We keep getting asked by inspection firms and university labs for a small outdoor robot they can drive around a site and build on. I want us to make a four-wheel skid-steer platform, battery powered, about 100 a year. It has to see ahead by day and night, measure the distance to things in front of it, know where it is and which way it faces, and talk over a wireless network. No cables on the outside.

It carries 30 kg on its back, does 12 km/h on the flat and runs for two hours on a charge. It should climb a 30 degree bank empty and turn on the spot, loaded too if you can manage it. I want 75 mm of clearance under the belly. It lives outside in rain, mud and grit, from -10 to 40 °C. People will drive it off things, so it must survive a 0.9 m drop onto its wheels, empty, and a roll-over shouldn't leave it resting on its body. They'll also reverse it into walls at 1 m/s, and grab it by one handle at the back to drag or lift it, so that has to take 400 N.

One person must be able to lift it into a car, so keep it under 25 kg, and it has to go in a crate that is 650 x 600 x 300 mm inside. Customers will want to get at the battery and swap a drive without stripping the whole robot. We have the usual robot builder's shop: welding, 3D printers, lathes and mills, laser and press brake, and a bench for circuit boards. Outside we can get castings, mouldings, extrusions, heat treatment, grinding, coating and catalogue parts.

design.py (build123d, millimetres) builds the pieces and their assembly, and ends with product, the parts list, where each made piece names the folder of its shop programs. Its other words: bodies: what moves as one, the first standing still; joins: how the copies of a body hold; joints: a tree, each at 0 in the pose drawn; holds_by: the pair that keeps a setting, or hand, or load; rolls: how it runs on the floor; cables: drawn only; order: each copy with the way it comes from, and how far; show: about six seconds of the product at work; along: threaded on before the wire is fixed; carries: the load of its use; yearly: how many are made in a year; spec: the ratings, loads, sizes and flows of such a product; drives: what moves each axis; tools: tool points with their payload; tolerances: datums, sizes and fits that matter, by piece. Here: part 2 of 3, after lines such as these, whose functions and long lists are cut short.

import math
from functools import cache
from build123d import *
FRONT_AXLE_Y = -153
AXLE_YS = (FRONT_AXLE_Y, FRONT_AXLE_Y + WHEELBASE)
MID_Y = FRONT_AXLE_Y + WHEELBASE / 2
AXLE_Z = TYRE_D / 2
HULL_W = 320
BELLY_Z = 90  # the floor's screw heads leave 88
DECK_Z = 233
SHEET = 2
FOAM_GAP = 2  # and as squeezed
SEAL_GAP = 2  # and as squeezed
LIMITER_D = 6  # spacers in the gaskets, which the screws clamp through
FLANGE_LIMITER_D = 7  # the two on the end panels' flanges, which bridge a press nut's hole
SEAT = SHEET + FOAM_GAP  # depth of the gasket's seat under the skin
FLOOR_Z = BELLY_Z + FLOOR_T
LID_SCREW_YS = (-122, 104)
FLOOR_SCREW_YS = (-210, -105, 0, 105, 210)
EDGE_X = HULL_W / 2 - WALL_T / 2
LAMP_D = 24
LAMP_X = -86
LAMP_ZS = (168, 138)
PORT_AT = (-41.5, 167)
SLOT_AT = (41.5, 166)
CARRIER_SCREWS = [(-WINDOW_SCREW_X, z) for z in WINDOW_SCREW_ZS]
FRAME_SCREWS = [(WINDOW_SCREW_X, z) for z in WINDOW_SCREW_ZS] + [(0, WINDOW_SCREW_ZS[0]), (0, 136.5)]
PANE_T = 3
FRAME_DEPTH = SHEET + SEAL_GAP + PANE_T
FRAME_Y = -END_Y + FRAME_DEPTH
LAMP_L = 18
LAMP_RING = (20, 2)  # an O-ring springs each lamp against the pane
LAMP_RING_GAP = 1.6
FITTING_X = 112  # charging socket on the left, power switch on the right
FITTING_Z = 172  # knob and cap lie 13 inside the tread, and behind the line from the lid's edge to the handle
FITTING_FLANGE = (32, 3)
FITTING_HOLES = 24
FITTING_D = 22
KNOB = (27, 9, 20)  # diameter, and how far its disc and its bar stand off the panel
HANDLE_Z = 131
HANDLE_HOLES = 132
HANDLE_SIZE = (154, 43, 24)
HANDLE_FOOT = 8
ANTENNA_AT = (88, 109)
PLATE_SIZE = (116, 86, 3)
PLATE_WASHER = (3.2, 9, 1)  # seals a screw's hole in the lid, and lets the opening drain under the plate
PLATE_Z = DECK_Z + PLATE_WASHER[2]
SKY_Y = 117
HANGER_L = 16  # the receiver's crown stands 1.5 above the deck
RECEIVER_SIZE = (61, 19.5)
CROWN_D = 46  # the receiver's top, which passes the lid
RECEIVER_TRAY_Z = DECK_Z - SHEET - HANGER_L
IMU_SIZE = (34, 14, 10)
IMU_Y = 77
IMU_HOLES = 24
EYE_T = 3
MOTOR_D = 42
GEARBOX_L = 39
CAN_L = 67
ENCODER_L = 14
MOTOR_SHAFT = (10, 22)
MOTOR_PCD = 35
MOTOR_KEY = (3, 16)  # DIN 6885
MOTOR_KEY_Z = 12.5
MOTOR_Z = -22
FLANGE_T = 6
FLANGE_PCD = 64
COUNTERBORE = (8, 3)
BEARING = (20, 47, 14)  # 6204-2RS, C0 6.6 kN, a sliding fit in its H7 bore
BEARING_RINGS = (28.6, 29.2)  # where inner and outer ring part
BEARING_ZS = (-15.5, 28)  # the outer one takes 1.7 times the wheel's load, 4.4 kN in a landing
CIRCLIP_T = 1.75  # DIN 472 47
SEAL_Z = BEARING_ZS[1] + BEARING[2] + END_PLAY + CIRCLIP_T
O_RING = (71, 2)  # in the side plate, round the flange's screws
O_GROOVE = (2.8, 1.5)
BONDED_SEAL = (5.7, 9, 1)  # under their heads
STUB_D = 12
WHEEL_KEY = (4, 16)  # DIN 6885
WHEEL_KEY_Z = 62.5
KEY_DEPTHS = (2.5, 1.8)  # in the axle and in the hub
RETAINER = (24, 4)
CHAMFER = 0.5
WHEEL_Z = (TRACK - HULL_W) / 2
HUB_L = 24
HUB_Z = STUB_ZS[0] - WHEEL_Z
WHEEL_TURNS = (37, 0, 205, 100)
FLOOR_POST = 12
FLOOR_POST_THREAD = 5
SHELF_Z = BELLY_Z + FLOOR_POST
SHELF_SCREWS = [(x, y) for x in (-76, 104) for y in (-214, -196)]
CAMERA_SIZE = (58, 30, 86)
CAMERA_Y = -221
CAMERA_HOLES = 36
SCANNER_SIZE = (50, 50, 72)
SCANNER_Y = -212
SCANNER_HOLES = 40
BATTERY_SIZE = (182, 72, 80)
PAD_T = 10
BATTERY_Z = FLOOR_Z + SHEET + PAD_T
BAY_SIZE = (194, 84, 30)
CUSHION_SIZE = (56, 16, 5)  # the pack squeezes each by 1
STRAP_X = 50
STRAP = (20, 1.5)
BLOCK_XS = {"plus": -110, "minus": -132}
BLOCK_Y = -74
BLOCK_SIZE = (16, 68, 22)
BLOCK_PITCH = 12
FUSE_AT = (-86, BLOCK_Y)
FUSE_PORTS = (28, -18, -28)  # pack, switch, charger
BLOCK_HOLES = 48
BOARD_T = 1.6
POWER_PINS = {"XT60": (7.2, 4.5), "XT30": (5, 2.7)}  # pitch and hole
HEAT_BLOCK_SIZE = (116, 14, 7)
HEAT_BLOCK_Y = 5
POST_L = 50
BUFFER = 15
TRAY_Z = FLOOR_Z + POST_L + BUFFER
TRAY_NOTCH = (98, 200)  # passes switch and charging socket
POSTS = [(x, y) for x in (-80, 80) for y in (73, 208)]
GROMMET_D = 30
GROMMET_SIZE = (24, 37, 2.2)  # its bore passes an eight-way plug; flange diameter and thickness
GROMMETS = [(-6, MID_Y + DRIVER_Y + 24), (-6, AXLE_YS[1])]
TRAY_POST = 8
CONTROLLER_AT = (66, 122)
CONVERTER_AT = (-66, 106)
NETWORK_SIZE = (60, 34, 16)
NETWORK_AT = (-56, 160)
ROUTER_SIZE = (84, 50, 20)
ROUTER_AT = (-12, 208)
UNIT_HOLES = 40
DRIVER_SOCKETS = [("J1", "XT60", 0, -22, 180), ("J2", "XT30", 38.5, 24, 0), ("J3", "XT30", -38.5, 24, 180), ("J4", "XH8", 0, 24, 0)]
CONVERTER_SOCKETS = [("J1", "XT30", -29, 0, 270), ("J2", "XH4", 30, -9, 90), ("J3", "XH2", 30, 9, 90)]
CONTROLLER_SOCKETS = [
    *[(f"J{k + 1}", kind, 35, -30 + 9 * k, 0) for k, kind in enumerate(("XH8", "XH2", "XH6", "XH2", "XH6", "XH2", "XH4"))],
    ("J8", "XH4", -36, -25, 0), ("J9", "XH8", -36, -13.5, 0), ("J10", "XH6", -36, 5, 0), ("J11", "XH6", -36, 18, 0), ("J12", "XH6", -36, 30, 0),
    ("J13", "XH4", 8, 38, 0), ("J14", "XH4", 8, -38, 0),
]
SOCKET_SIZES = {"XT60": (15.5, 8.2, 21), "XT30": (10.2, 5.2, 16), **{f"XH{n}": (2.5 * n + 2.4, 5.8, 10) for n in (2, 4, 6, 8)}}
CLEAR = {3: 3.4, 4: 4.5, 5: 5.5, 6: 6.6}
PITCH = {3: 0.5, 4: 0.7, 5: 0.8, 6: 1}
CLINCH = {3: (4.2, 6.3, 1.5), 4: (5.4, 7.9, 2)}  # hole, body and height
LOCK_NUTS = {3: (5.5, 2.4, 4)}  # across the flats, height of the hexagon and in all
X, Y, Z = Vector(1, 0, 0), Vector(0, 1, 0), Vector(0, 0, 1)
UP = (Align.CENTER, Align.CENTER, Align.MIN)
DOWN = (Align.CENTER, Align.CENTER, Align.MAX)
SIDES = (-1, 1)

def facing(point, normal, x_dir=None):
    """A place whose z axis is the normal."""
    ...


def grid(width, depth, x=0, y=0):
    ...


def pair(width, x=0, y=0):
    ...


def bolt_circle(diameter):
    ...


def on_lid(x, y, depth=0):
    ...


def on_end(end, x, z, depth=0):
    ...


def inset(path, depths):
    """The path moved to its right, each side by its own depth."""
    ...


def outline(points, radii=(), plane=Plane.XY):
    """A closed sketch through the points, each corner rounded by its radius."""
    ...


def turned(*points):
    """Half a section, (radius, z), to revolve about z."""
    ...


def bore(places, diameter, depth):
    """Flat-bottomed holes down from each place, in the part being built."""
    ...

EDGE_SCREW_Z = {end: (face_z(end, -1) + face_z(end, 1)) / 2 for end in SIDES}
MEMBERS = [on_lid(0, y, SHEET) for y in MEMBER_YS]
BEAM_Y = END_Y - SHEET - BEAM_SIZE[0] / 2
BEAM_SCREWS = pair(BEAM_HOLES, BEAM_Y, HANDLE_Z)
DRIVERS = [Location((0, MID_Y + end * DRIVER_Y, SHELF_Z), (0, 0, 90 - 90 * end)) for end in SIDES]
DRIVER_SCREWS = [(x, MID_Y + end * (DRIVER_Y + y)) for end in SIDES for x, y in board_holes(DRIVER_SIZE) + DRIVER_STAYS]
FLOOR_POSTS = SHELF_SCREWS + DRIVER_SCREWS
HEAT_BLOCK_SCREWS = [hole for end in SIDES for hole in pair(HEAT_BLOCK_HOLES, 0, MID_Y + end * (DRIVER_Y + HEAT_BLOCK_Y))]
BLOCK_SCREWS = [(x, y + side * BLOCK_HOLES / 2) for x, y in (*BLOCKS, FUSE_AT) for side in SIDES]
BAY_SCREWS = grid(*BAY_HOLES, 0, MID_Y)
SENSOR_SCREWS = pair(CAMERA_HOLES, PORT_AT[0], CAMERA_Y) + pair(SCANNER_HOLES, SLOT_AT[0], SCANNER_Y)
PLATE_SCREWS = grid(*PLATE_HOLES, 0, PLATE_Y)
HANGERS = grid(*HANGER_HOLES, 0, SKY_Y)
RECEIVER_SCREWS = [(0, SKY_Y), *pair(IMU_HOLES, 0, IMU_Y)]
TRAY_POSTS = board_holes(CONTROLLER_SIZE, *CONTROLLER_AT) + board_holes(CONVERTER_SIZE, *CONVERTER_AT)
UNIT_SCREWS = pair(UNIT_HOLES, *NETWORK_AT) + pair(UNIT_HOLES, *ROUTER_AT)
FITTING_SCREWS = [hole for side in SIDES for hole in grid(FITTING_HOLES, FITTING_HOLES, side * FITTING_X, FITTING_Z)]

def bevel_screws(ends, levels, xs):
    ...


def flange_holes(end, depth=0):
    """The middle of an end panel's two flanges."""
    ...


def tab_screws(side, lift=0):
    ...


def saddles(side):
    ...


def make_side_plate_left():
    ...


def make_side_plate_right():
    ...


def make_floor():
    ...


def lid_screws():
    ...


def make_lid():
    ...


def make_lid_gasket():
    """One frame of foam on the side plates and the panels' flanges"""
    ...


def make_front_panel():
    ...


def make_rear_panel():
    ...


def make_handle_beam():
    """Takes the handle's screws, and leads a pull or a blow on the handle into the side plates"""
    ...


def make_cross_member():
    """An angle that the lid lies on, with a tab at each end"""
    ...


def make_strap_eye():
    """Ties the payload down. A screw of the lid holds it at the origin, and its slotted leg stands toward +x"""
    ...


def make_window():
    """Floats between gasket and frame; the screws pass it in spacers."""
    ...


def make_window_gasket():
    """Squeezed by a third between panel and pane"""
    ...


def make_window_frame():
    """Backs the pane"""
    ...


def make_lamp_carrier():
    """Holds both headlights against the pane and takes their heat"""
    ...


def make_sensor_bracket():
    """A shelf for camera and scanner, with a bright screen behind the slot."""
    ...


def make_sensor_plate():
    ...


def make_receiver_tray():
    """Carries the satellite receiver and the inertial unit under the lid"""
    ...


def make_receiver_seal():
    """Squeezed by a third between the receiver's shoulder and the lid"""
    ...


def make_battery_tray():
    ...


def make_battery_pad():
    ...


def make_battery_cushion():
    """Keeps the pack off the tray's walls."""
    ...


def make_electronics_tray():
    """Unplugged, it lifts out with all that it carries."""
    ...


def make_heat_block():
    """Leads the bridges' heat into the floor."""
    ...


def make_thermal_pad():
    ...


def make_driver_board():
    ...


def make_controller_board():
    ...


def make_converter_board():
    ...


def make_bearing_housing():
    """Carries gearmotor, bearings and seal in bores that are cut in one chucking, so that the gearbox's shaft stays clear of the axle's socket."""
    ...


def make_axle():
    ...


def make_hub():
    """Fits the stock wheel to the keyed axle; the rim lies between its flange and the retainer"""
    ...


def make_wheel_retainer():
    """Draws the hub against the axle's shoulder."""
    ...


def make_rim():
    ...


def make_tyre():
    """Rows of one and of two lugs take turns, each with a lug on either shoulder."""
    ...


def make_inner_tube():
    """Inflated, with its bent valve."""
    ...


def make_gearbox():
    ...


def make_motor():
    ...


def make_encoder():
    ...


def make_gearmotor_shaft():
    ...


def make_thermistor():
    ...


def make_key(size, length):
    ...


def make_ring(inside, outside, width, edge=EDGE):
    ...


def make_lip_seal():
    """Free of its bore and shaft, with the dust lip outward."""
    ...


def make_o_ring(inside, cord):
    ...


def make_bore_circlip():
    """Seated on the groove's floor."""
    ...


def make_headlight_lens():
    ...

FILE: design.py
def make_headlight_body():
    with BuildPart() as body:
        revolve(turned((0, -4), (LAMP_D / 2, -4), (LAMP_D / 2, -LAMP_L), (3, -LAMP_L), (3, -LAMP_L - 5), (0, -LAMP_L - 5)), Axis.Z)
    return body.part


def fitting(behind):
    """A square flange with four screw holes, and the barrel behind the panel."""
    size, thickness = FITTING_FLANGE
    with BuildPart() as body:
        with BuildSketch():
            RectangleRounded(size, size, 3)
            with Locations(*grid(FITTING_HOLES, FITTING_HOLES)):
                Circle(CLEAR[3] / 2, mode=Mode.SUBTRACT)
        extrude(amount=thickness)
        Cylinder(FITTING_D / 2, behind, align=DOWN)
    return body.part


def make_switch_body():
    with BuildPart() as switch:
        add(fitting(38))
        with Locations((0, -5.5, -38), (0, 5.5, -38)):
            Cylinder(4.5, 8, align=DOWN)  # insulated terminals
        bore([(0, 0, FITTING_FLANGE[1])], 8.1, 10)
        bore([(0, 0, -3.9)], 11.2, 2.2)
    return switch.part


def make_switch_knob():
    base, radius, disc = FITTING_FLANGE[1] + 0.2, KNOB[0] / 2, KNOB[1]
    with BuildPart() as knob:
        revolve(turned((0, -6), (5.5, -6), (5.5, -4), (4, -4), (4, base), (radius, base), (radius, disc - 1), (radius - 1, disc), (0, disc)), Axis.Z)
        with BuildSketch(Plane.XY.offset(disc)):
            RectangleRounded(KNOB[0] - 2, 7, 3)
        extrude(amount=KNOB[2] - disc, taper=2)
    return knob.part


def make_charging_socket():
    with BuildPart() as socket:
        add(fitting(18))
        Cylinder(FITTING_D / 2, 13, align=UP)
        bore([(0, 0, 13)], FITTING_D - 4, 8)
    return socket.part


def make_dust_cap():
    with BuildPart() as cap:
        revolve(turned((FITTING_D / 2, 5), (13, 5), (13, 14), (12, 15), (0, 15), (0, 13), (FITTING_D / 2, 13)), Axis.Z)
    return cap.part


def make_handle():
    length, high, width = HANDLE_SIZE
    outer, inner, bar = length / 2, length / 2 - 19, high - 8
    points = [(outer, 0), (outer - 3, high), (3 - outer, high), (-outer, 0), (-inner, 0), (2 - inner, bar), (inner - 2, bar), (inner, 0)]
    with BuildPart() as handle:
        extrude(outline(points, [0, 24, 24, 0, 0, 12, 12, 0], Plane.XZ), amount=width / 2, both=True)
        with BuildSketch(Plane.XY.offset(HANDLE_FOOT)):
            with Locations(*pair(HANDLE_HOLES + 12)):
                RectangleRounded(25, 16, 2)
        extrude(amount=high, mode=Mode.SUBTRACT)
        bore([(x, y, HANDLE_FOOT) for x, y in pair(HANDLE_HOLES)], CLEAR[6], HANDLE_FOOT)
    return handle.part


def make_antenna_jack():
    with BuildPart() as jack:
        with BuildSketch(Plane.XY.offset(-SHEET)):
            RegularPolygon(4, 6, major_radius=False)
        extrude(amount=-2)
        revolve(turned((0, -10), (2, -10), (2, -SHEET), (3.175, -SHEET), (3.175, 9), (0, 9)), Axis.Z)
    return jack.part


def make_antenna_nut():
    with BuildPart() as nut:
        with BuildSketch():
            RegularPolygon(4, 6, major_radius=False)
            Circle(3.175, mode=Mode.SUBTRACT)
        extrude(amount=2)
    return nut.part


def make_antenna():
    """Its rod stands along y."""
    elbow = 27
    with BuildPart() as antenna:
        revolve(turned((3.175, 3), (4.8, 3), (4.8, 14), (4, 15), (4, elbow), (0, elbow), (0, 9.5), (3.175, 9.5)), Axis.Z)
        rod = outline([(0, -6), (4.6, -6), (4.6, 13), (4.2, 13.5), (4.2, 27), (4, 27.5), (3.8, 80), (0, 80)], [0, 2, 0, 0, 0, 0, 3], Plane.XY.offset(elbow))
        revolve(rod, Axis((0, 0, elbow), Y))
    return antenna.part


# ======== Bought electrics; each stands on z = 0

def case(size, radius, holes, thread=3):
    """A housing with tapped holes in its base."""
    with BuildPart() as body:
        with BuildSketch():
            RectangleRounded(*size[:2], radius)
        extrude(amount=size[2])
        chamfer(body.edges().group_by(Axis.Z)[-1], 0.8)
        bore([facing((x, y, 0), -Z) for x, y in holes], thread, 2 * thread + 1)
    return body.part


def with_plugs(body, *plugs):
    """The unit with its plugs in: (middle, size) of each."""
    with BuildPart() as unit:
        add(body)
        for middle, size in plugs:
            with Locations(middle):
                Box(*size)
    return unit.part


LENS = facing((0, FRAME_Y + 1 - CAMERA_Y, PORT_AT[1] - SHELF_Z - SHEET), -Y)


def make_camera():
    back = CAMERA_SIZE[1] / 2
    with BuildPart() as camera:
        add(with_plugs(case(CAMERA_SIZE, 6, pair(CAMERA_HOLES)), ((12, back + 2, 62), (12, 6, 9)), ((-12, back + 2, 62), (8, 6, 8))))
        with Locations(LENS):
            Cylinder(11, 9, align=DOWN)
        bore([LENS], 17, 2)
    return camera.part


def make_camera_lens():
    with BuildPart() as lens:
        revolve(turned((0, -2), (8.5, -2), (8.5, -1), (4, -0.5), (0, -0.5)), Axis.Z)
    return lens.part


def make_scanner():
    base = 44
    with BuildPart() as scanner:
        add(with_plugs(case((*SCANNER_SIZE[:2], base), 5, pair(SCANNER_HOLES)), ((SCANNER_SIZE[0] / 2 + 1, 0, 30), (6, 12, 6))))
        revolve(turned((0, base), (23, base), (23, base + 4), (20, base + 5), (21.5, SCANNER_SIZE[2] - 3), (20, SCANNER_SIZE[2]), (0, SCANNER_SIZE[2])), Axis.Z)
    return scanner.part


def make_receiver():
    radius, top, shoulder, crown = RECEIVER_SIZE[0] / 2, RECEIVER_SIZE[1], HANGER_L - SEAL_GAP, CROWN_D / 2
    with BuildPart() as receiver:
        revolve(turned((0, 0), (radius - 1, 0), (radius, 1), (radius, shoulder), (crown, shoulder), (crown, top - 1), (crown - 2, top), (0, top)), Axis.Z)
        bore([facing((0, 0, 0), -Z)], 3, 7)
    return receiver.part


def make_inertial_unit():
    return case(IMU_SIZE, 2, pair(IMU_HOLES))


def make_network_module():
    length, _, high = NETWORK_SIZE
    return with_plugs(case(NETWORK_SIZE, 3, pair(UNIT_HOLES)), ((-length / 2 - 3, 0, 9), (10, 12, 9)), ((18, 0, high), (17, 6, 3)))


def make_router():
    half = ROUTER_SIZE[0] / 2
    return with_plugs(case(ROUTER_SIZE, 4, pair(UNIT_HOLES)), ((-half - 3, -10, 9), (10, 12, 9)), ((half + 3, -10, 9), (10, 12, 9)), ((half + 3, 12, 9), (10, 7, 7)),
                      ((-16, -ROUTER_SIZE[1] / 2 + 6, ROUTER_SIZE[2]), (8, 6, 3)))


PACK_SOCKET = Location((-BATTERY_SIZE[0] / 2 - 7, 0, 45), (0, -90, 0))
PLUG_NOSE = (8, 19, 6)


def make_battery():
    with BuildPart() as pack:
        Box(*BATTERY_SIZE, align=UP)
        fillet(pack.edges(), 3)
        with Locations(PACK_SOCKET):
            Box(11, 22, 8, align=DOWN)
            Box(*PLUG_NOSE, align=DOWN, mode=Mode.SUBTRACT)
    return pack.part


def make_battery_plug():
    with BuildPart() as plug:
        Box(10, 21, 15, align=UP)
        chamfer(plug.edges().filter_by(Axis.Z).group_by(Axis.Y)[0], 2.5)
        Box(*PLUG_NOSE, align=DOWN)
    return plug.part


def make_strap():
    wall, side, top, (width, thickness) = BAY_SIZE[1] / 2, BATTERY_SIZE[1] / 2, BATTERY_SIZE[2], STRAP
    rim = BAY_SIZE[2] - SHEET - PAD_T
    loop = [(0, 0), (wall, 0), (wall, rim), (side, top), (-side, top), (-wall, rim), (-wall, 0), (0, 0)]
    radii = (0.5, 0, 2.5, 2.5, 0, 0.5)
    with BuildPart() as strap:
        extrude(outline(inset(loop, [thickness] * 7)[1:-1], [r and r + thickness for r in radii], Plane.YZ), amount=width / 2, both=True)
        with Locations((0, 10, top + 0.5)):
            Box(width + 6, 14, 4, align=UP)  # buckle
        extrude(outline(loop[1:-1], radii, Plane.YZ), amount=width / 2, both=True, mode=Mode.SUBTRACT)
    return strap.part


BLOCK_FEET = [(0, side * BLOCK_HOLES / 2) for side in SIDES]


def terminal_block(ports, *fuses):
    """Its terminals and blade fuses are reached from above; each fuse is (y, length)."""
    with BuildPart() as block:
        add(with_plugs(case(BLOCK_SIZE, 2, BLOCK_FEET, 4), *[((0, y, BLOCK_SIZE[2]), (9, length, 10)) for y, length in fuses]))
        bore([(0, y, BLOCK_SIZE[2]) for y in ports], 6, 2)
    return block.part


def make_minus_block():
    return terminal_block([k * BLOCK_PITCH for k in range(-2, 3)])


def make_plus_block():
    return terminal_block([k * BLOCK_PITCH for k in range(-1, 3)], (-2 * BLOCK_PITCH, 11))


def make_fuse_holder():
    return terminal_block(FUSE_PORTS, (1, 29))


def make_socket(kind):
    """A board socket and its plug as one block, whose cut corners are the key"""
    with BuildPart() as socket:
        Box(*SOCKET_SIZES[kind], align=UP)
        chamfer(socket.edges().filter_by(Axis.Z).group_by(Axis.X)[0], SOCKET_SIZES[kind][1] / 4)
    return socket.part


def make_cable_saddle():
    """Screwed to the wall at z = 0; x points up."""
    with BuildPart() as saddle:
        with BuildSketch(Plane.XZ):
            with Locations((13, 14.5)):
                RectangleRounded(17, 29, 2)
                RectangleRounded(14, 25, 1, mode=Mode.SUBTRACT)
            with Locations((2, SHEET / 2)):
                Rectangle(12, SHEET)
        extrude(amount=4, both=True)
        bore([(0, 0, SHEET)], CLEAR[3], SHEET)
    return saddle.part


def make_grommet():
    r, inner, flange, lip = GROMMET_D / 2, GROMMET_SIZE[0] / 2, GROMMET_SIZE[1] / 2, GROMMET_SIZE[2]
    with BuildPart() as grommet:
        revolve(turned((inner, lip), (flange - 0.5, lip), (flange, 0), (r, 0), (r, -SHEET), (flange, -SHEET), (flange - 0.5, -SHEET - lip), (inner, -SHEET - lip)), Axis.Z)
    return grommet.part


def make_rubber_mount():
    with BuildPart() as mount:
        Cylinder(BUFFER / 2, BUFFER, align=UP)
        Cylinder(2, 10, align=DOWN)
        bore([(0, 0, BUFFER)], 4, 7)
    return mount.part


# ======== Fasteners

def hex_socket(z, across, depth):
    with BuildSketch(Plane.XY.offset(z)) as socket:
        RegularPolygon(across / 2, 6, major_radius=False)
    return Solid.extrude(socket.sketch.face(), (0, 0, -depth))


def shank(size, length):
    return (size / 2, 0), (size / 2, 0.12 * size - length), (0.38 * size, -length), (0, -length)


def make_button_screw(size, length):
    head, high = 0.95 * size, 0.55 * size
    with BuildPart() as screw:
        with BuildSketch(Plane.XZ):
            with BuildLine():
                Polyline((head, 0.15 * high), (head, 0), *shank(size, length), (0, high), (0.42 * size, high))
                RadiusArc((0.42 * size, high), (head, 0.15 * high), 1.1 * size)
            make_face()
        revolve(axis=Axis.Z)
        add(hex_socket(high, 0.64 * size, 0.6 * high), mode=Mode.SUBTRACT)
    return screw.part


def make_cap_screw(size, length):
    head = 0.75 * size + 0.5
    with BuildPart() as screw:
        revolve(turned((head, 0), *shank(size, length), (0, size), (head - 0.4, size), (head, size - 0.4)), Axis.Z)
        add(hex_socket(size, size - 1, size / 2), mode=Mode.SUBTRACT)
    return screw.part


def make_hex_bolt(size, length):
    with BuildPart() as bolt:
        revolve(turned((0, 0), *shank(size, length)), Axis.Z)
        add(hex_socket(0.7 * size, 1.6 * size, 0.7 * size))
    return bolt.part


def make_lock_nut(size):
    across, flats, high = LOCK_NUTS[size]
    with BuildPart() as nut:
        add(hex_socket(flats, across, flats))
        revolve(turned((0, flats), (0.47 * across, flats), (0.4 * across, high), (0, high)), Axis.Z)
        bore([(0, 0, high)], size, high)
    return nut.part


def make_clinch_nut(size):
    hole, body, high = CLINCH[size]
    with BuildPart() as nut:
        revolve(turned((size / 2, -0.9), (hole / 2, -0.9), (hole / 2, 0), (body / 2, 0), (body / 2, high), (size / 2, high)), Axis.Z)
    return nut.part


def make_clinch_standoff(length, deep):
    """The hexagonal head, which is pressed flush into the sheet, is left off"""
    with BuildPart() as standoff:
        Cylinder(CLINCH[3][0] / 2, length, align=UP)
        bore([(0, 0, length)], 3, deep)
    return standoff.part


def make_hex_standoff(size, across, length):
    with BuildPart() as standoff:
        add(hex_socket(length, across, length))
        bore([(0, 0, length), facing((0, 0, 0), -Z)], size, min(3 * size, length / 2))
    return standoff.part


# ======== Where the copies stand: piece -> use -> places

CORNERS = {"front right": (-1, -1), "front left": (1, -1), "rear right": (-1, 1), "rear left": (1, 1)}  # side, end
AXLES = {name: facing((side * HULL_W / 2, AXLE_YS[end > 0], AXLE_Z), X * side, Y * -end) for name, (side, end) in CORNERS.items()}
TURNS = {name: Rot(0, 0, -turn) for name, turn in zip(CORNERS, WHEEL_TURNS)}
FLIP = Rot(180, 0, 0)
TRAY_TOP = TRAY_Z + SHEET
BOARD_Z = TRAY_Z + TRAY_POST
CONTROLLER, CONVERTER = Pos(*CONTROLLER_AT, BOARD_Z), Pos(*CONVERTER_AT, BOARD_Z)
BOARDS = {"front driver": (DRIVERS[0], DRIVER_SOCKETS), "rear driver": (DRIVERS[1], DRIVER_SOCKETS), "controller": (CONTROLLER, CONTROLLER_SOCKETS), "converter": (CONVERTER, CONVERTER_SOCKETS)}
SOCKETS = {(board, ref): place * Location((x, y, BOARD_T), (0, 0, turn)) for board, (place, sockets) in BOARDS.items() for ref, _, x, y, turn in sockets}
SOCKET_KINDS = {(board, ref): kind for board, (_, sockets) in BOARDS.items() for ref, kind, *_ in sockets}
CAMERA, SCANNER = Pos(PORT_AT[0], CAMERA_Y, SHELF_Z + SHEET), Pos(SLOT_AT[0], SCANNER_Y, SHELF_Z + SHEET)
NETWORK, ROUTER = Pos(*NETWORK_AT, TRAY_TOP), Pos(*ROUTER_AT, TRAY_TOP)
RECEIVER, IMU = Pos(0, SKY_Y, RECEIVER_TRAY_Z), Pos(0, IMU_Y, RECEIVER_TRAY_Z)
BATTERY = Pos(0, MID_Y, BATTERY_Z)
BATTERY_PLUG = BATTERY * PACK_SOCKET
CUSHION_Z = FLOOR_Z + BAY_SIZE[2] - CUSHION_SIZE[1] / 2
CUSHIONS = [facing((side * (BAY_SIZE[0] / 2 - SHEET), MID_Y, CUSHION_Z), X * -side, Y) for side in SIDES]
CUSHIONS += [facing((x, MID_Y + end * (BAY_SIZE[1] / 2 - SHEET), CUSHION_Z), Y * -end, X) for end in SIDES for x in (-STRAP_X, STRAP_X)]
LAMPS = [on_end(-1, LAMP_X, z, FRAME_DEPTH) for z in LAMP_ZS]
SWITCH, CHARGER = on_end(1, -FITTING_X, FITTING_Z), on_end(1, FITTING_X, FITTING_Z)
ANTENNA = on_end(1, *ANTENNA_AT) * Rot(0, 0, 180)
HANDLE_BOLTS = [on_end(1, *at) for at in pair(HANDLE_HOLES, 0, HANDLE_Z)]
BEAM_ENDS = [facing((side * HULL_W / 2, y, z), X * side, Y) for side in SIDES for y, z in BEAM_SCREWS]


def fixed(*places):
    """The same places at each of the four axles."""
    return {name: [axle * place for place in places] for name, axle in AXLES.items()}


def turning(*places):
    return {name: [axle * TURNS[name] * place for place in places] for name, axle in AXLES.items()}


def one(*places):
    return {"all": list(places)}


def above(points, z):
    return [Pos(x, y, z) for x, y in points]


def below(points, z):
    return [Pos(x, y, z) * FLIP for x, y in points]


HERE, MOTOR, WHEEL = Location(), Pos(0, 0, MOTOR_Z), Pos(0, 0, WHEEL_Z)
ENDS, LEVELS, EDGES = {"nose": -1, "tail": 1}, {"floor": -1, "lid": 1}, (-EDGE_X, EDGE_X)
HUB_END = WHEEL_Z + HUB_Z + HUB_L
PLACES = {
    **{name: one(HERE) for name in ("Side plate right", "Side plate left", "Floor", "Lid", "Lid gasket", "Front panel", "Rear panel", "Sensor bracket")},
    "Cross member": one(*MEMBERS),
    "Lid spacer": one(*[screw * Pos(0, 0, -SEAT) for screw in bevel_screws(SIDES, [1], EDGES) + lid_screws()]),
    "Flange spacer": one(*[screw * Pos(0, 0, -SEAT) for screw in bevel_screws(SIDES, [1], [0])]),
    "Window": one(on_end(-1, 0, 0, SHEET + SEAL_GAP)),
    "Window gasket": one(on_end(-1, 0, 0, SHEET + SEAL_GAP)),
    "Window spacer": one(*[on_end(-1, *at, FRAME_DEPTH) for at in CARRIER_SCREWS + FRAME_SCREWS]),
    "Window frame": one(on_end(-1, 0, 0, FRAME_DEPTH)),
    "Window nut": one(*[on_end(-1, *at, FRAME_DEPTH + SHEET) * FLIP for at in FRAME_SCREWS]),
    "Lamp carrier": one(on_end(-1, 0, 0, FRAME_DEPTH + SHEET)),
    "Lamp ring": one(*[lamp * Pos(0, 0, -LAMP_L - LAMP_RING_GAP / 2) for lamp in LAMPS]),
    "Headlight lens": one(*LAMPS),
    "Headlight body": one(*LAMPS),
    "Camera": one(CAMERA),
    "Camera lens": one(CAMERA * LENS),
    "Scanner": one(SCANNER),
    "Switch body": one(SWITCH),
    "Switch knob": one(SWITCH),
    "Charging socket": one(CHARGER),
    "Dust cap": one(CHARGER),
    "Handle": one(on_end(1, 0, HANDLE_Z)),
    "Handle beam": one(Pos(0, BEAM_Y, HANDLE_Z)),
    **{name: one(ANTENNA) for name in ("Antenna jack", "Antenna nut", "Antenna")},
    "Sensor plate": one(Pos(0, 0, PLATE_Z)),
    "Plate washer": one(*above(PLATE_SCREWS + HANGERS, DECK_Z)),
    "Receiver tray": one(Pos(0, 0, RECEIVER_TRAY_Z)),
    "Receiver seal": one(RECEIVER * Pos(0, 0, HANGER_L - SEAL_GAP)),
    "Satellite receiver": one(RECEIVER),
    "Inertial unit": one(IMU),
    "Battery tray": one(Pos(0, MID_Y, FLOOR_Z)),
    "Battery pad": one(Pos(0, MID_Y, FLOOR_Z + SHEET)),
    "Battery cushion": one(*CUSHIONS),
    "Battery": one(BATTERY),
    "Battery plug": one(BATTERY_PLUG),
    "Strap": one(*above(pair(2 * STRAP_X, 0, MID_Y), BATTERY_Z)),
    "Fuse holder": one(Pos(*FUSE_AT, FLOOR_Z)),
    "Plus block": one(Pos(BLOCK_XS["plus"], BLOCK_Y, FLOOR_Z)),
    "Minus block": one(Pos(BLOCK_XS["minus"], BLOCK_Y, FLOOR_Z)),
    **{name: one(*[driver * Pos(0, HEAT_BLOCK_Y, FLOOR_Z + HEAT_BLOCK_SIZE[2] - SHELF_Z) for driver in DRIVERS]) for name in ("Heat block", "Thermal pad")},
    "Driver board": {"front driver": DRIVERS[:1], "rear driver": DRIVERS[1:]},
    "Controller board": {"controller": [CONTROLLER]},
    "Converter board": {"converter": [CONVERTER]},
    **{f"Socket {kind}": {board: [SOCKETS[key] for key in SOCKETS if key[0] == board and SOCKET_KINDS[key] == kind] for board in BOARDS} for kind in SOCKET_SIZES},
    "Electronics tray": one(Pos(0, 0, TRAY_TOP)),
    "Grommet": one(*above(GROMMETS, TRAY_TOP)),
    "Tray post": one(*above(POSTS, FLOOR_Z)),
    "Rubber mount": one(*above(POSTS, FLOOR_Z + POST_L)),
    "Network module": one(NETWORK),
    "Router": one(ROUTER),
    "Cable saddle": {"right": saddles(-1), "left": saddles(1)},
    **{name: fixed(MOTOR) for name in ("Gearbox", "Motor", "Encoder", "Thermistor")},
    "Bearing housing": fixed(HERE),
    "Gearmotor shaft": turning(MOTOR),
    "Motor key": turning(facing((MOTOR_SHAFT[0] / 2 - 0.6 * MOTOR_KEY[0], 0, MOTOR_Z + MOTOR_KEY_Z), X, Z)),
    "Axle": turning(HERE),
    "Bearing inner ring": turning(*[Pos(0, 0, z) for z in BEARING_ZS]),
    "Bearing outer ring": fixed(*[Pos(0, 0, z) for z in BEARING_ZS]),
    "Bore circlip": fixed(Pos(0, 0, SEAL_Z - CIRCLIP_T)),
    "Lip seal": fixed(Pos(0, 0, SEAL_Z)),
    "O-ring": fixed(Pos(0, 0, -O_GROOVE[1] / 2)),
    "Wheel key": turning(facing((STUB_D / 2 - KEY_DEPTHS[0], 0, WHEEL_KEY_Z), X, Z)),
    **{name: turning(WHEEL) for name in ("Hub", "Rim", "Tyre", "Inner tube")},
    "Wheel retainer": turning(Pos(0, 0, HUB_END)),
    "Wheel bolt": turning(Pos(0, 0, HUB_END + RETAINER[1])),
    "Motor screw": fixed(*above(bolt_circle(MOTOR_PCD), BEARING_ZS[0] - COUNTERBORE[1])),
    "Bonded seal": {**fixed(*above(bolt_circle(FLANGE_PCD), FLANGE_T)), "beam": BEAM_ENDS},
    "Beam screw": one(*[end * Pos(0, 0, BONDED_SEAL[2]) for end in BEAM_ENDS]),
    "Housing screw": fixed(*above(bolt_circle(FLANGE_PCD), FLANGE_T + BONDED_SEAL[2])),
    "Handle screw": one(*[bolt * Pos(0, 0, HANDLE_FOOT) for bolt in HANDLE_BOLTS]),
    "Strap eye": one(*[on_lid(side * EDGE_X, y) * Rot(0, 0, 90 + 90 * side) for side in SIDES for y in LID_SCREW_YS]),
    "Screw M4x16": one(*[screw * Pos(0, 0, EYE_T) for screw in lid_screws()]),
    "Screw M4x12": one(*bevel_screws(SIDES, [1], EDGES)),
    "Screw M4x10": {
        **{end: [on_end(e, x, EDGE_SCREW_Z[e]) for x in EDGES] for end, e in ENDS.items()},
        "floor": below([(x, y) for x in EDGES for y in FLOOR_SCREW_YS], BELLY_Z) + bevel_screws(SIDES, [-1], EDGES),
        "blocks": below(BLOCK_SCREWS + POSTS, BELLY_Z),
    },
    "Screw M4x8": {
        **{name: bevel_screws(SIDES, [level], [0]) for name, level in LEVELS.items()},
        "bay": below(BAY_SCREWS, BELLY_Z),
        "tray": above(POSTS, TRAY_TOP),
    },
    "Screw M3x16": {"carrier": [on_end(-1, *at) for at in CARRIER_SCREWS], "frame": [on_end(-1, *at) for at in FRAME_SCREWS]},
    "Screw M3x12": one(*above(HANGERS, PLATE_Z + PLATE_SIZE[2])),
    "Screw M3x8": {
        "plate": above(PLATE_SCREWS, PLATE_Z + PLATE_SIZE[2]),
        "fittings": [on_end(1, *at, -FITTING_FLANGE[1]) for at in FITTING_SCREWS],
        "heat blocks": below(HEAT_BLOCK_SCREWS, BELLY_Z),
        "members": [place for side in SIDES for place in tab_screws(side, SHEET)],
        "saddles": [place * Pos(0, 0, SHEET) for side in SIDES for place in saddles(side)],
        "sensors": below(SENSOR_SCREWS, SHELF_Z),
        "boards": above(TRAY_POSTS, BOARD_Z + BOARD_T),
        "units": below(UNIT_SCREWS, TRAY_Z),
        "receiver": below(RECEIVER_SCREWS, RECEIVER_TRAY_Z - SHEET),
        "hangers": below(HANGERS, RECEIVER_TRAY_Z - SHEET),
    },
    "Screw M3x6": {"shelf": above(SHELF_SCREWS, SHELF_Z + SHEET), "drivers": above(DRIVER_SCREWS, SHELF_Z + BOARD_T)},
    "Clinch nut M4": {
        **{end: [place * FLIP for place in flange_holes(e, SHEET)] for end, e in ENDS.items()},
        "bay": above(BAY_SCREWS, FLOOR_Z + SHEET),
    },
    "Clinch nut M3": {
        "tail": [on_end(1, *at, SHEET) * FLIP for at in FITTING_SCREWS],
        "lid": below(PLATE_SCREWS, DECK_Z - SHEET),
    },
    "Floor standoff": one(*above(FLOOR_POSTS, BELLY_Z)),
    "Tray standoff": one(*above(TRAY_POSTS, TRAY_Z)),
    "Hanger": one(*above(HANGERS, RECEIVER_TRAY_Z)),
}


def copies(piece, shape):
    return [place * shape for places in PLACES[piece].values() for place in places]

def placed(piece, use=None):
    """Name and place of a piece's copies, all of them or those of one use."""
    listed = [(key, place) for key, places in PLACES[piece].items() for place in places]
    return [(f"{piece}-{k + 1}", place) for k, (key, place) in enumerate(listed) if use in (None, key)]


def named(piece, use=None):
    return [name for name, _ in placed(piece, use)]


if __name__ == "__main__":
    assembly = Compound(children=[
        *copies("Side plate right", make_side_plate_right()),  # Side plate right
        *copies("Side plate left", make_side_plate_left()),  # Side plate left
        *copies("Floor", make_floor()),  # Floor
        *copies("Lid", make_lid()),  # Lid
        *copies("Lid gasket", make_lid_gasket()),  # Lid gasket
        *copies("Lid spacer", make_ring(4.2, LIMITER_D, FOAM_GAP, 0.05)),  # Lid spacer
        *copies("Flange spacer", make_ring(4.2, FLANGE_LIMITER_D, FOAM_GAP, 0.05)),  # Flange spacer
        *copies("Front panel", make_front_panel()),  # Front panel
        *copies("Rear panel", make_rear_panel()),  # Rear panel
        *copies("Cross member", make_cross_member()),  # Cross member
        *copies("Window", make_window()),  # Window
        *copies("Window gasket", make_window_gasket()),  # Window gasket
        *copies("Window spacer", make_ring(3.2, LIMITER_D, SEAL_GAP + PANE_T, 0.15)),  # Window spacer
        *copies("Window frame", make_window_frame()),  # Window frame
        *copies("Window nut", make_lock_nut(3)),  # Window nut
        *copies("Lamp carrier", make_lamp_carrier()),  # Lamp carrier
        *copies("Lamp ring", make_o_ring(*LAMP_RING)),  # Lamp ring
        *copies("Headlight lens", make_headlight_lens()),  # Headlight lens
        *copies("Headlight body", make_headlight_body()),  # Headlight body
        *copies("Sensor bracket", make_sensor_bracket()),  # Sensor bracket
        *copies("Camera", make_camera()),  # Camera
        *copies("Camera lens", make_camera_lens()),  # Camera lens
        *copies("Scanner", make_scanner()),  # Scanner
        *copies("Switch body", make_switch_body()),  # Switch body
        *copies("Switch knob", make_switch_knob()),  # Switch knob
        *copies("Charging socket", make_charging_socket()),  # Charging socket
        *copies("Dust cap", make_dust_cap()),  # Dust cap
        *copies("Handle", make_handle()),  # Handle
        *copies("Handle beam", make_handle_beam()),  # Handle beam
        *copies("Antenna jack", make_antenna_jack()),  # Antenna jack
        *copies("Antenna nut", make_antenna_nut()),  # Antenna nut
        *copies("Antenna", make_antenna()),  # Antenna
        *copies("Sensor plate", make_sensor_plate()),  # Sensor plate
        *copies("Strap eye", make_strap_eye()),  # Strap eye
        *copies("Plate washer", make_ring(*PLATE_WASHER, 0.05)),  # Plate washer
        *copies("Receiver tray", make_receiver_tray()),  # Receiver tray
        *copies("Receiver seal", make_receiver_seal()),  # Receiver seal
        *copies("Satellite receiver", make_receiver()),  # Satellite receiver
        *copies("Inertial unit", make_inertial_unit()),  # Inertial unit
        *copies("Battery tray", make_battery_tray()),  # Battery tray
        *copies("Battery pad", make_battery_pad()),  # Battery pad
        *copies("Battery cushion", make_battery_cushion()),  # Battery cushion
        *copies("Battery", make_battery()),  # Battery
        *copies("Battery plug", make_battery_plug()),  # Battery plug
        *copies("Strap", make_strap()),  # Strap
        *copies("Fuse holder", make_fuse_holder()),  # Fuse holder
        *copies("Plus block", make_plus_block()),  # Plus block
        *copies("Minus block", make_minus_block()),  # Minus block
        *copies("Heat block", make_heat_block()),  # Heat block
        *copies("Thermal pad", make_thermal_pad()),  # Thermal pad
        *copies("Driver board", make_driver_board()),  # Driver board
        *copies("Controller board", make_controller_board()),  # Controller board
        *copies("Converter board", make_converter_board()),  # Converter board
        *copies("Socket XT60", make_socket("XT60")),  # Socket XT60
        *copies("Socket XT30", make_socket("XT30")),  # Socket XT30
        *copies("Socket XH2", make_socket("XH2")),  # Socket XH2
        *copies("Socket XH4", make_socket("XH4")),  # Socket XH4
        *copies("Socket XH6", make_socket("XH6")),  # Socket XH6
        *copies("Socket XH8", make_socket("XH8")),  # Socket XH8
        *copies("Electronics tray", make_electronics_tray()),  # Electronics tray
        *copies("Grommet", make_grommet()),  # Grommet
        *copies("Tray post", make_hex_standoff(4, 7, POST_L)),  # Tray post
        *copies("Rubber mount", make_rubber_mount()),  # Rubber mount
        *copies("Network module", make_network_module()),  # Network module
        *copies("Router", make_router()),  # Router
        *copies("Cable saddle", make_cable_saddle()),  # Cable saddle
        *copies("Gearbox", make_gearbox()),  # Gearbox
        *copies("Motor", make_motor()),  # Motor
        *copies("Encoder", make_encoder()),  # Encoder
        *copies("Gearmotor shaft", make_gearmotor_shaft()),  # Gearmotor shaft
        *copies("Thermistor", make_thermistor()),  # Thermistor
        *copies("Motor key", make_key(*MOTOR_KEY)),  # Motor key
        *copies("Bearing housing", make_bearing_housing()),  # Bearing housing
        *copies("Bearing inner ring", make_ring(BEARING[0], BEARING_RINGS[0], BEARING[2], CHAMFER)),  # Bearing inner ring
        *copies("Bearing outer ring", make_ring(BEARING_RINGS[1], *BEARING[1:], CHAMFER)),  # Bearing outer ring
        *copies("Bore circlip", make_bore_circlip()),  # Bore circlip
        *copies("Lip seal", make_lip_seal()),  # Lip seal
        *copies("O-ring", make_o_ring(*O_RING)),  # O-ring
        *copies("Axle", make_axle()),  # Axle
        *copies("Wheel key", make_key(*WHEEL_KEY)),  # Wheel key
        *copies("Hub", make_hub()),  # Hub
        *copies("Rim", make_rim()),  # Rim
        *copies("Tyre", make_tyre()),  # Tyre
        *copies("Inner tube", make_inner_tube()),  # Inner tube
        *copies("Wheel retainer", make_wheel_retainer()),  # Wheel retainer
        *copies("Wheel bolt", make_hex_bolt(5, 16)),  # Wheel bolt
        *copies("Motor screw", make_button_screw(4, 10)),  # Motor screw
        *copies("Bonded seal", make_ring(*BONDED_SEAL, 0.1)),  # Bonded seal
        *copies("Housing screw", make_cap_screw(5, 16)),  # Housing screw
        *copies("Beam screw", make_cap_screw(5, 20)),  # Beam screw
        *copies("Handle screw", make_cap_screw(6, 20)),  # Handle screw
        *copies("Screw M4x16", make_button_screw(4, 16)),  # Screw M4x16
        *copies("Screw M4x12", make_button_screw(4, 12)),  # Screw M4x12
        *copies("Screw M4x10", make_button_screw(4, 10)),  # Screw M4x10
        *copies("Screw M4x8", make_button_screw(4, 8)),  # Screw M4x8
        *copies("Screw M3x16", make_button_screw(3, 16)),  # Screw M3x16
        *copies("Screw M3x12", make_button_screw(3, 12)),  # Screw M3x12
        *copies("Screw M3x8", make_button_screw(3, 8)),  # Screw M3x8
        *copies("Screw M3x6", make_button_screw(3, 6)),  # Screw M3x6
        *copies("Clinch nut M4", make_clinch_nut(4)),  # Clinch nut M4
        *copies("Clinch nut M3", make_clinch_nut(3)),  # Clinch nut M3
        *copies("Floor standoff", make_clinch_standoff(FLOOR_POST, FLOOR_POST_THREAD)),  # Floor standoff
        *copies("Tray standoff", make_clinch_standoff(TRAY_POST, TRAY_POST)),  # Tray standoff
        *copies("Hanger", make_hex_standoff(3, 5.5, HANGER_L)),  # Hanger
    ])


# ======== Harness
# A lead of several cores is one cable
# Pack rail, 22.2 V: 6S 16 Ah pack (50 A, 100 A peak) > XT90 > 50 A fuse > power switch > plus block; the minus block returns
#   to the pack; all in 6 mm2. The switch is the stop: it cuts both drivers and the converter.
# Drivers, 32 A peak each: 4 mm2 pairs from the blocks to an XT60. Each of their two bridges feeds one motor (2.75 A, 16 A peak)
#   through an XT30 and a 1.5 mm2 pair, and brakes it by shorting it. An 8-way lead brings PWM and enable and returns both currents.
#   A comparator on each driver shorts its motors without enable, or above 27 V when the pack takes no charge, so that the windings take the energy.
#   Switched off, rolling motors feed the drivers and are braked down to about 2 m/s; there is no parking brake.
# Converter, 1.2 A in, behind a 3 A fuse in the plus block and its own: 5 V 3 A for the controller and all that hangs on it, and 5 V 3 A for the router.
# Controller, 5 V and 3.3 V 0.2 A: a 6-way lead to each encoder, which also carries that motor's thermistor; leads to both headlights
#   (switched), camera supply, scanner (RS-232), satellite receiver (serial), inertial unit (I2C) and network module (two serial ports).
# Network: camera and network module reach the router by patch leads, and the router its antenna by coax.
#   Once the radio link has been silent for 0.5 s, the controller stops the motors.
# Charging, 25.2 V 2 A: two-pole socket > 5 A fuse > pack plus, back by the minus block. The pack's own board balances its cells; no cell tap leaves the pack.

LANES = (126.5, 132, 137.5, 143)  # through the saddles: signals along the left wall, power along the right
LOW, HIGH = 189, 195
FEED_Z = 138
RED, EARTH, SIGNAL, PATCH = "red rubber", "black rubber", "grey plastic", "blue plastic"
to = dict


def cable(diameter, finish, start, *moves):
    """From the start, each move a point or the coordinates that change; every corner is bent to three diameters."""
    points = [start]
    for move in moves:
        points.append(Vector(*(move.get(axis, old) for axis, old in zip("xyz", points[-1]))) if isinstance(move, dict) else move)
    ways = [(b - a).normalized() for a, b in zip(points, points[1:])]
    through = [(points[0], ways[0])]
    for corner, before, after in zip(points[1:], ways, ways[1:]):
        reach = 3.1 * diameter * math.tan(math.radians(before.get_angle(after)) / 2)
        through += [(corner - before * reach, before), (corner + after * reach, after)]
    through.append((points[-1], ways[-1]))
    return {"d": diameter, "finish": finish, "through": [["hull", [round(v, 2) for v in point], [round(v, 4) for v in way]] for point, way in through]}


def port(place, *at):
    return (place * Pos(*at)).position


def plug(board, ref, pole=0):
    """The top of a board's plug; pole -1 is its pin 1, minus, and pole 1 its pin 2, plus."""
    kind = SOCKET_KINDS[board, ref]
    return port(SOCKETS[board, ref], pole and pole * POWER_PINS[kind][0] / 2, 0, SOCKET_SIZES[kind][2])


def block(pole, way):
    return Vector(BLOCK_XS[pole], BLOCK_Y + (2 - way) * BLOCK_PITCH, FLOOR_Z + BLOCK_SIZE[2] - 2)


def fuse(way):
    return Vector(FUSE_AT[0], FUSE_AT[1] + FUSE_PORTS[way], FLOOR_Z + BLOCK_SIZE[2] - 2)


def down(point):
    """Over the point, and down onto it."""
    return to(x=point.X, y=point.Y), point


def along_wall(ref, lane, level):
    """From one of the controller's plugs into a lane on the left wall."""
    return plug("controller", ref), to(z=level), to(x=LANES[lane])


def encoder(corner, x=0, out=0):
    return port(AXLES[corner] * MOTOR, x, 0, -GEARBOX_L - CAN_L - ENCODER_L - 4 - out)


def motor_leads(corner):
    side, end = CORNERS[corner]
    board, ref = "front driver" if end < 0 else "rear driver", "J2" if side == end else "J3"
    for pole, finish in zip(SIDES, (EARTH, RED)):
        yield cable(2.4, finish, port(AXLES[corner] * MOTOR, MOTOR_D / 2 + 3, 0, 4.5 - GEARBOX_L - CAN_L + 2.5 * pole), *down(plug(board, ref, pole)))
    sensor = -MOTOR_D / 2 - 1.7
    yield cable(1.5, SIGNAL, port(AXLES[corner] * MOTOR, sensor, 0, -GEARBOX_L - CAN_L / 2 - 7), encoder(corner, sensor, 7), encoder(corner, -10, 7), encoder(corner, -10))


RISE = 11.5  # from an encoder's plug to where its lead turns up
CAMERA_DC, CAMERA_LAN = (port(CAMERA, x, CAMERA_SIZE[1] / 2 + 5, 62) for x in (-12, 12))
ROUTER_END = ROUTER_SIZE[0] / 2 + 8
CABLES = [
    # Pack, fuse, switch and blocks
    cable(5, RED, port(BATTERY_PLUG, 0, -5.5, 15), to(x=-129), to(y=-33), *down(fuse(0))),
    cable(5, EARTH, port(BATTERY_PLUG, 0, 5.5, 15), to(x=-140), *down(block("minus", 1))),
    cable(5, RED, fuse(1), to(z=165), to(x=-142), to(y=70), to(x=-133, y=105, z=174), to(y=140), to(x=-FITTING_X, y=180, z=FITTING_Z - 5.5), port(SWITCH, 0, 5.5, -46)),
    cable(5, RED, port(SWITCH, 0, -5.5, -46), to(y=170), to(x=-LANES[0], y=125, z=HIGH + 0.5), to(y=-40), *down(block("plus", 2))),
    # Drivers and converter
    cable(4, RED, block("plus", 1), to(z=FEED_Z + 6), to(x=-90, y=-54), *down(plug("front driver", "J1", 1))),
    cable(4, EARTH, block("minus", 2), to(z=FEED_Z), to(x=-106, y=-68), to(x=-90, y=-54), *down(plug("front driver", "J1", -1))),
    cable(4, RED, block("plus", 0), to(z=FEED_Z), to(y=49), to(x=-40), *down(plug("rear driver", "J1", 1))),
    cable(4, EARTH, block("minus", 0), to(z=FEED_Z), to(x=-117, y=-15), to(y=55), to(x=-60, z=FEED_Z + 6), *down(plug("rear driver", "J1", -1))),
    cable(2, RED, plug("converter", "J1", 1), to(z=LOW + 1), to(x=-LANES[0]), to(y=BLOCK_Y - BLOCK_PITCH), *down(block("plus", 3))),
    cable(2, EARTH, plug("converter", "J1", -1), to(z=LOW + 1), to(x=-LANES[1]), *down(block("minus", 3))),
    # Charging
    cable(2, RED, port(CHARGER, -5, 0, -18), to(y=224), to(z=LOW), to(x=-LANES[2]), to(y=fuse(2).Y), *down(fuse(2))),
    cable(2, EARTH, port(CHARGER, 5, 0, -18), to(y=224), to(z=HIGH), to(x=-LANES[2]), to(y=-70), *down(block("minus", 4))),
    # Motors, thermistors and encoders
    *[lead for corner in CORNERS for lead in motor_leads(corner)],
    cable(3.5, SIGNAL, *along_wall("J3", 1, LOW), to(y=FRONT_AXLE_Y), *down(encoder("front left", out=RISE)), encoder("front left")),
    cable(3.5, SIGNAL, *along_wall("J5", 2, LOW), to(y=FRONT_AXLE_Y - 23), to(x=encoder("front right", out=RISE).X), *down(encoder("front right", out=RISE)), encoder("front right")),
    cable(3.5, SIGNAL, plug("controller", "J12"), to(z=LOW), *down(encoder("rear left", out=RISE)), encoder("rear left")),
    cable(3.5, SIGNAL, plug("controller", "J11"), to(z=HIGH), *down(encoder("rear right", out=RISE)), encoder("rear right")),
    # Controller
    cable(3.5, SIGNAL, *along_wall("J1", 0, LOW), to(y=plug("front driver", "J4").Y), *down(plug("front driver", "J4"))),
    cable(3.5, SIGNAL, plug("controller", "J9"), to(z=LOW), *down(plug("rear driver", "J4"))),
    cable(3.5, RED, plug("converter", "J2"), to(z=LOW), *down(plug("controller", "J8"))),
    cable(3.5, SIGNAL, plug("controller", "J10"), to(z=LOW), *down(port(NETWORK, 18, 0, NETWORK_SIZE[2] + 1.5))),
    cable(3.5, SIGNAL, *along_wall("J7", 3, LOW), to(y=SCANNER_Y), to(z=SHELF_Z + SHEET + 30), port(SCANNER, SCANNER_SIZE[0] / 2 + 4, 0, 30)),
    cable(3, EARTH, *along_wall("J2", 0, HIGH), to(y=-160), to(x=CAMERA_DC.X), to(z=CAMERA_DC.Z), CAMERA_DC),
    cable(3, EARTH, *along_wall("J4", 1, HIGH), to(y=-190), to(x=LAMP_X), to(z=LAMP_ZS[1]), port(LAMPS[1], 0, 0, -LAMP_L - 5)),
    cable(3, EARTH, *along_wall("J6", 2, HIGH), to(y=-207), to(x=LAMP_X), to(z=LAMP_ZS[0]), port(LAMPS[0], 0, 0, -LAMP_L - 5)),
    # The lid's sensors, each with a loop that lets the lid lift
    cable(3, EARTH, port(RECEIVER, 0, RECEIVER_SIZE[0] / 2, 7), to(y=190), to(x=115), to(y=plug("controller", "J13").Y), *down(plug("controller", "J13"))),
    cable(3, SIGNAL, port(IMU, IMU_SIZE[0] / 2, 0, 5), to(x=125), to(y=125), to(x=plug("controller", "J14").X), *down(plug("controller", "J14"))),
    # Network
    cable(3, EARTH, plug("converter", "J3"), to(z=HIGH), *down(port(ROUTER, -16, 6 - ROUTER_SIZE[1] / 2, ROUTER_SIZE[2] + 1.5))),
    cable(3.6, PATCH, port(NETWORK, -NETWORK_SIZE[0] / 2 - 8, 0, 9), to(x=-105.5), to(y=ROUTER_AT[1] - 10), port(ROUTER, -ROUTER_END, -10, 9)),
    cable(3.6, PATCH, port(ROUTER, ROUTER_END, -10, 9), to(x=75), to(z=HIGH), to(x=LANES[3]), to(y=-125), to(y=-150, z=HIGH + 6), to(y=-176), to(x=CAMERA_LAN.X), to(z=CAMERA_LAN.Z), CAMERA_LAN),
    cable(2.5, EARTH, port(ROUTER, ROUTER_END, 12, 9), to(x=60), to(x=TRAY_NOTCH[0] + 6, y=TRAY_NOTCH[1] + 10), to(z=ANTENNA_AT[1]), to(x=ANTENNA_AT[0]), port(ANTENNA, 0, 0, -10)),
]


# ======== Order of assembly

def put(pieces, way=None, travel=60, use=None, **more):
    """One step for all copies of the pieces that have this use."""
    names = [name for piece in ([pieces] if isinstance(pieces, str) else pieces) for name in ([piece] if piece[0] == "@" else named(piece, use))]
    return {"put": names, **({"from": list(way), "travel": travel} if way else {}), **more}


def drive_in(piece, use=None, travel=30, over=None):
    """Steps that bring fasteners in along their own axes; inside the hull they first come down from above, over that offset."""
    ways = {}
    for name, place in placed(piece, use):
        ways.setdefault(tuple(round(v, 5) for v in place.z_axis.direction), []).append(name)
    if over:
        return [{"put": names, "path": [[travel * v for v in way], list(over), [0, 0, 100]]} for way, names in ways.items()]
    return [{"put": names, "from": list(way), "travel": travel} for way, names in ways.items()]


def group(name, *steps):
    return {"group": name, "steps": list(steps)}


def board_group(board, piece):
    return group(board, put(piece, use=board), put([f"Socket {kind}" for kind in SOCKET_SIZES], Z, 30, board))


def drive_steps(corner):
    """A drive is built on the bench and goes in from outside, motor first. Its socket and key are packed with MoS2 paste against fretting, and a sleeve leads the seal's lips onto the axle."""
    out = X * CORNERS[corner][0]
    back = AXLES[corner].x_axis.direction * -1
    inner, outer = named("Bearing inner ring", corner), named("Bearing outer ring", corner)
    return [
        group(f"{corner} axle", put("Axle", use=corner), {"put": [inner[0], outer[0]], "from": list(-out), "travel": 30}, {"put": [inner[1], outer[1]], "from": list(out), "travel": 60}),
        group(f"{corner} drive", put(["Gearbox", "Motor", "Encoder", "Gearmotor shaft"], use=corner), put("Thermistor", back, 20, corner), *drive_in("Motor key", corner, 10),
              put("Bearing housing", out, 40, corner), *drive_in("Motor screw", corner, 90), put(f"@{corner} axle", out, 80), put("Bore circlip", out, 40, corner),
              put("Lip seal", out, 40, corner), *drive_in("Wheel key", corner, 10)),
        put("O-ring", out, 20, corner),
        put(f"@{corner} drive", out, 160),
        *drive_in("Bonded seal", corner, 40),
        *drive_in("Housing screw", corner, 40),
    ]


def wheel_steps(corner):
    out = X * CORNERS[corner][0]
    return [
        group(f"{corner} wheel", put(["Rim", "Tyre", "Inner tube"], use=corner), put("Hub", -out, 70, corner)),
        put(f"@{corner} wheel", out, 90),
        put("Wheel retainer", out, 50, corner),
        put("Wheel bolt", out, 50, corner),
    ]


# What stays in the hull goes in first. Pack, fuses, sensors and boards then come out through the open top, the rear driver after
# the electronics tray; each drive, unplugged, comes out sideways.
# End panels and floor are bedded in sealant where they meet the side plates and each other, and so are the switch, the socket,
# the antenna jack, the strap eyes and the screw heads on the skin; the sealant has no piece
# Screws without a lock nut take medium threadlocker, or a nylon patch beside the pane and in plastic cases; neither has a piece
ORDER = [
    put("Side plate right"),
    group("lamps", put("Lamp carrier"), put("Lamp ring", -Y, 40), put(["Headlight body", "Headlight lens"], -Y, 40)),
    group("nose", put("Front panel"), *drive_in("Clinch nut M4", "nose", 10), put("Window gasket", Y, 30), put("Window spacer", Y, 30), put("Window", Y, 30), put("Window frame", Y, 30),
          *drive_in("Screw M3x16", "frame"), *drive_in("Window nut"), put("@lamps", Y, 40), *drive_in("Screw M3x16", "carrier")),
    put("@nose", -Y),
    group("tail", put("Rear panel"), *drive_in("Clinch nut M4", "tail", 10), *drive_in("Clinch nut M3", "tail"), put(["Switch body", "Switch knob"], Y), put("Charging socket", Y),
          *drive_in("Screw M3x8", "fittings"), put("Dust cap", Y), put("Handle beam", -Y), put("Handle", Y), *drive_in("Handle screw", travel=60),
          put("Antenna jack", -Y, 20), put("Antenna nut", Y, 20), put("Antenna", Y, 20)),
    put("@tail", Y),
    put("Side plate left", X),
    *[step for end in ENDS for step in drive_in("Screw M4x10", end)],
    *drive_in("Bonded seal", "beam"),
    *drive_in("Beam screw"),
    group("floor", put("Floor"), put("Floor standoff", -Z, 20)),
    put("@floor", -Z),
    *drive_in("Screw M4x10", "floor"),
    *drive_in("Screw M4x8", "floor"),
    *drive_in("Cable saddle"),
    *drive_in("Screw M3x8", "saddles", 40, Z * 20),
    put("Heat block", Z, 150),
    *drive_in("Screw M3x8", "heat blocks"),
    put("Thermal pad", Z, 150),
    group("bay", put("Battery tray"), *drive_in("Clinch nut M4", "bay"), put("Battery pad", Z, 40), *drive_in("Battery cushion", travel=5, over=Z * 20)),
    put("@bay", Z, 150),
    *drive_in("Screw M4x8", "bay"),
    put(["Minus block", "Plus block", "Fuse holder"], path=[[0, 0, 40], [0, 8, 0], [0, 0, 110]]),
    put("Tray post", Z, 150),
    *drive_in("Screw M4x10", "blocks"),
    put("Rubber mount", Z, 110),
    *drive_in("Cross member", travel=40),
    *drive_in("Screw M3x8", "members", 30, Y * 20),
    put("Lid gasket", Z, 40),
    *drive_in("Lid spacer", travel=10),
    *drive_in("Flange spacer", travel=10),
    *[step for corner in CORNERS for step in drive_steps(corner)],
    board_group("front driver", "Driver board"),
    put("@front driver", path=[[0, 0, 68], [0, 36, 0], [0, 0, 100]]),
    board_group("rear driver", "Driver board"),
    put("@rear driver", path=[[0, 0, 60], [0, 14, 0], [0, 0, 100]]),
    *drive_in("Screw M3x6", "drivers", 150),
    group("sensors", put("Sensor bracket"), put(["Camera", "Camera lens"], Z), put("Scanner", Z, 90), *drive_in("Screw M3x8", "sensors")),
    put("@sensors", path=[[0, 4.5, 0], [0, 0, 150]]),
    *drive_in("Screw M3x6", "shelf"),
    board_group("controller", "Controller board"),
    board_group("converter", "Converter board"),
    group("electronics", put("Electronics tray"), put("Tray standoff", -Z, 20), put("Grommet", Z, 20), put(["Network module", "Router"], Z, 30), *drive_in("Screw M3x8", "units"),
          put("@controller", Z, 30), put("@converter", Z, 30), *drive_in("Screw M3x8", "boards")),
    put("@electronics", Z, 100),
    *drive_in("Screw M4x8", "tray"),
    put("Battery", Z, 150),
    put("Strap", in_place="threaded"),
    put("Battery plug", -X, 12),
    group("receiver", put("Receiver tray"), put(["Satellite receiver", "Inertial unit", "Hanger"], Z, 30), *drive_in("Screw M3x8", "receiver"), *drive_in("Screw M3x8", "hangers"), put("Receiver seal", Z, 20)),
    group("lid", put("Lid"), *drive_in("Clinch nut M3", "lid"), put("Plate washer", Z, 20), put("Sensor plate", Z, 20), *drive_in("Screw M3x8", "plate"),
          put("@receiver", -Z, 30), *drive_in("Screw M3x12")),
    put("@lid", Z),
    *drive_in("Screw M4x12"),
    *drive_in("Strap eye", travel=30),
    *drive_in("Screw M4x16"),
    *drive_in("Screw M4x8", "lid"),
    *[step for corner in CORNERS for step in wheel_steps(corner)],
]


# ======== Joins, materials and ratings

def each(piece, other, how, use=None):
    """Joins copy to copy at each use, or all the copies of a use to one named copy."""
    if other in PLACES:
        return [[name, named(other, key)[0], how] for key in PLACES[piece] for name in named(piece, key)]
    return [[name, other, how] for name in named(piece, use)]


JOINS = [
    # Self-clinching: the press makes the sheet flow into an undercut, so they need no interference
    *each("Clinch nut M4", "Front panel-1", "press", "nose"), *each("Clinch nut M4", "Rear panel-1", "press", "tail"), *each("Clinch nut M4", "Battery tray-1", "press", "bay"),
    *each("Clinch nut M3", "Rear panel-1", "press", "tail"), *each("Clinch nut M3", "Lid-1", "press", "lid"),
    *each("Floor standoff", "Floor-1", "press"), *each("Tray standoff", "Electronics tray-1", "press"),
    *each("Bearing inner ring", "Axle", "press"), *each("Lip seal", "Bearing housing", "press"),
    *each("Bore circlip", "Bearing housing", "snap"),
    *each("Hub", "Rim", "press"), *each("Thermistor", "Motor", "glue"),
    *each("Tyre", "Rim", "press"),  # the beads are tight on their seats, and the air presses them on the lips
    *[[name, named(piece, board)[0], "solder"] for piece in ("Driver board", "Controller board", "Converter board") for board in PLACES[piece] for kind in SOCKET_SIZES for name in named(f"Socket {kind}", board)],
    # The foam has an adhesive back, and the thermal pad sticks by its own tack
    ["Lid gasket-1", "Side plate left-1", "glue"], ["Lid gasket-1", "Side plate right-1", "glue"], ["Battery pad-1", "Battery tray-1", "glue"],
    *each("Battery cushion", "Battery tray-1", "glue"),
    *[[pad, heat_block, "glue"] for pad, heat_block in zip(named("Thermal pad"), named("Heat block"))],
    *each("Strap", "Battery-1", "tie"), *each("Strap", "Battery tray-1", "tie"),  # drawn tight through a buckle and closed by hook and loop
]


def made(material, finish, **more):
    return {"material": material, "finish": finish, **more}


def bought(name, material, finish, grams, threads=None):
    return {"bought": name, "material": material, "finish": finish, "grams": grams, **({"threads": threads} if threads else {})}


def thread(size, start, end, male=False, pitch=None):
    return {"male": male, "d": size, "pitch": pitch or PITCH[size], "from": list(start), "to": list(end)}


def base_threads(holes, size=3):
    return [thread(size, (x, y, 0), (x, y, 2 * size + 1)) for x, y in holes]


def standoff_threads(size, length):
    deep = min(3 * size, length / 2)
    return [thread(size, (0, 0, 0), (0, 0, deep)), thread(size, (0, 0, length), (0, 0, length - deep))]


SHEET_ALLOY, BAR_ALLOY, AXLE_STEEL = "aluminium 5052-H32", "aluminium 6061-T6", "alloy steel 42CrMo4"
BLACK, BRIGHT, DARK = "#1d2022 paint", "aluminium", "black plastic"
MADE = {
    **{name: made(BAR_ALLOY, BLACK) for name in ("Side plate right", "Side plate left")},
    **{name: made(SHEET_ALLOY, BLACK) for name in ("Floor", "Lid", "Front panel", "Rear panel", "Sensor plate")},
    **{name: made(SHEET_ALLOY, BRIGHT) for name in ("Cross member", "Window frame", "Sensor bracket", "Receiver tray", "Battery tray", "Electronics tray")},
    **{name: made("foam", "black foam") for name in ("Lid gasket", "Window gasket", "Receiver seal", "Battery pad", "Battery cushion")},  # soft closed-cell EPDM
    **{name: made(BAR_ALLOY, BRIGHT) for name in ("Lamp carrier", "Heat block", "Handle beam", "Hub")},
    **{name: made("FR4", "green plastic") for name in ("Driver board", "Controller board", "Converter board")},
    "Bearing housing": made(BAR_ALLOY, "black anodised aluminium"),
    "Window": made("PC", "clear"),
    "Thermal pad": made("silicone", "grey rubber"),  # a soft, ceramic-filled gap pad that conducts heat and insulates
    "Axle": made(AXLE_STEEL, "zinc steel"),
    "Wheel retainer": made("mild steel S235", "blackened steel"),  # zinc with a black passivation
    "Strap eye": made("stainless steel", "stainless steel"),
}
GEARMOTOR = "planetary gear motor 42 mm, 24 V, 80 W, 17:1, 290 rpm, 0.83 N m, 2.75 A, with encoder of 300 counts a turn"
STOCK_WHEEL = "pneumatic wheel 4.10-4, 265 x 95, snow tread, inner tube with bent valve, ribbed nylon rim, plain bore 20, 135 kg"
HEADLIGHT, NETWORK_CAMERA = "LED headlight 24 mm, 5 V 1 W, with lens", "network camera 640 x 480, 4.4 mm lens, 5 V 3 W"
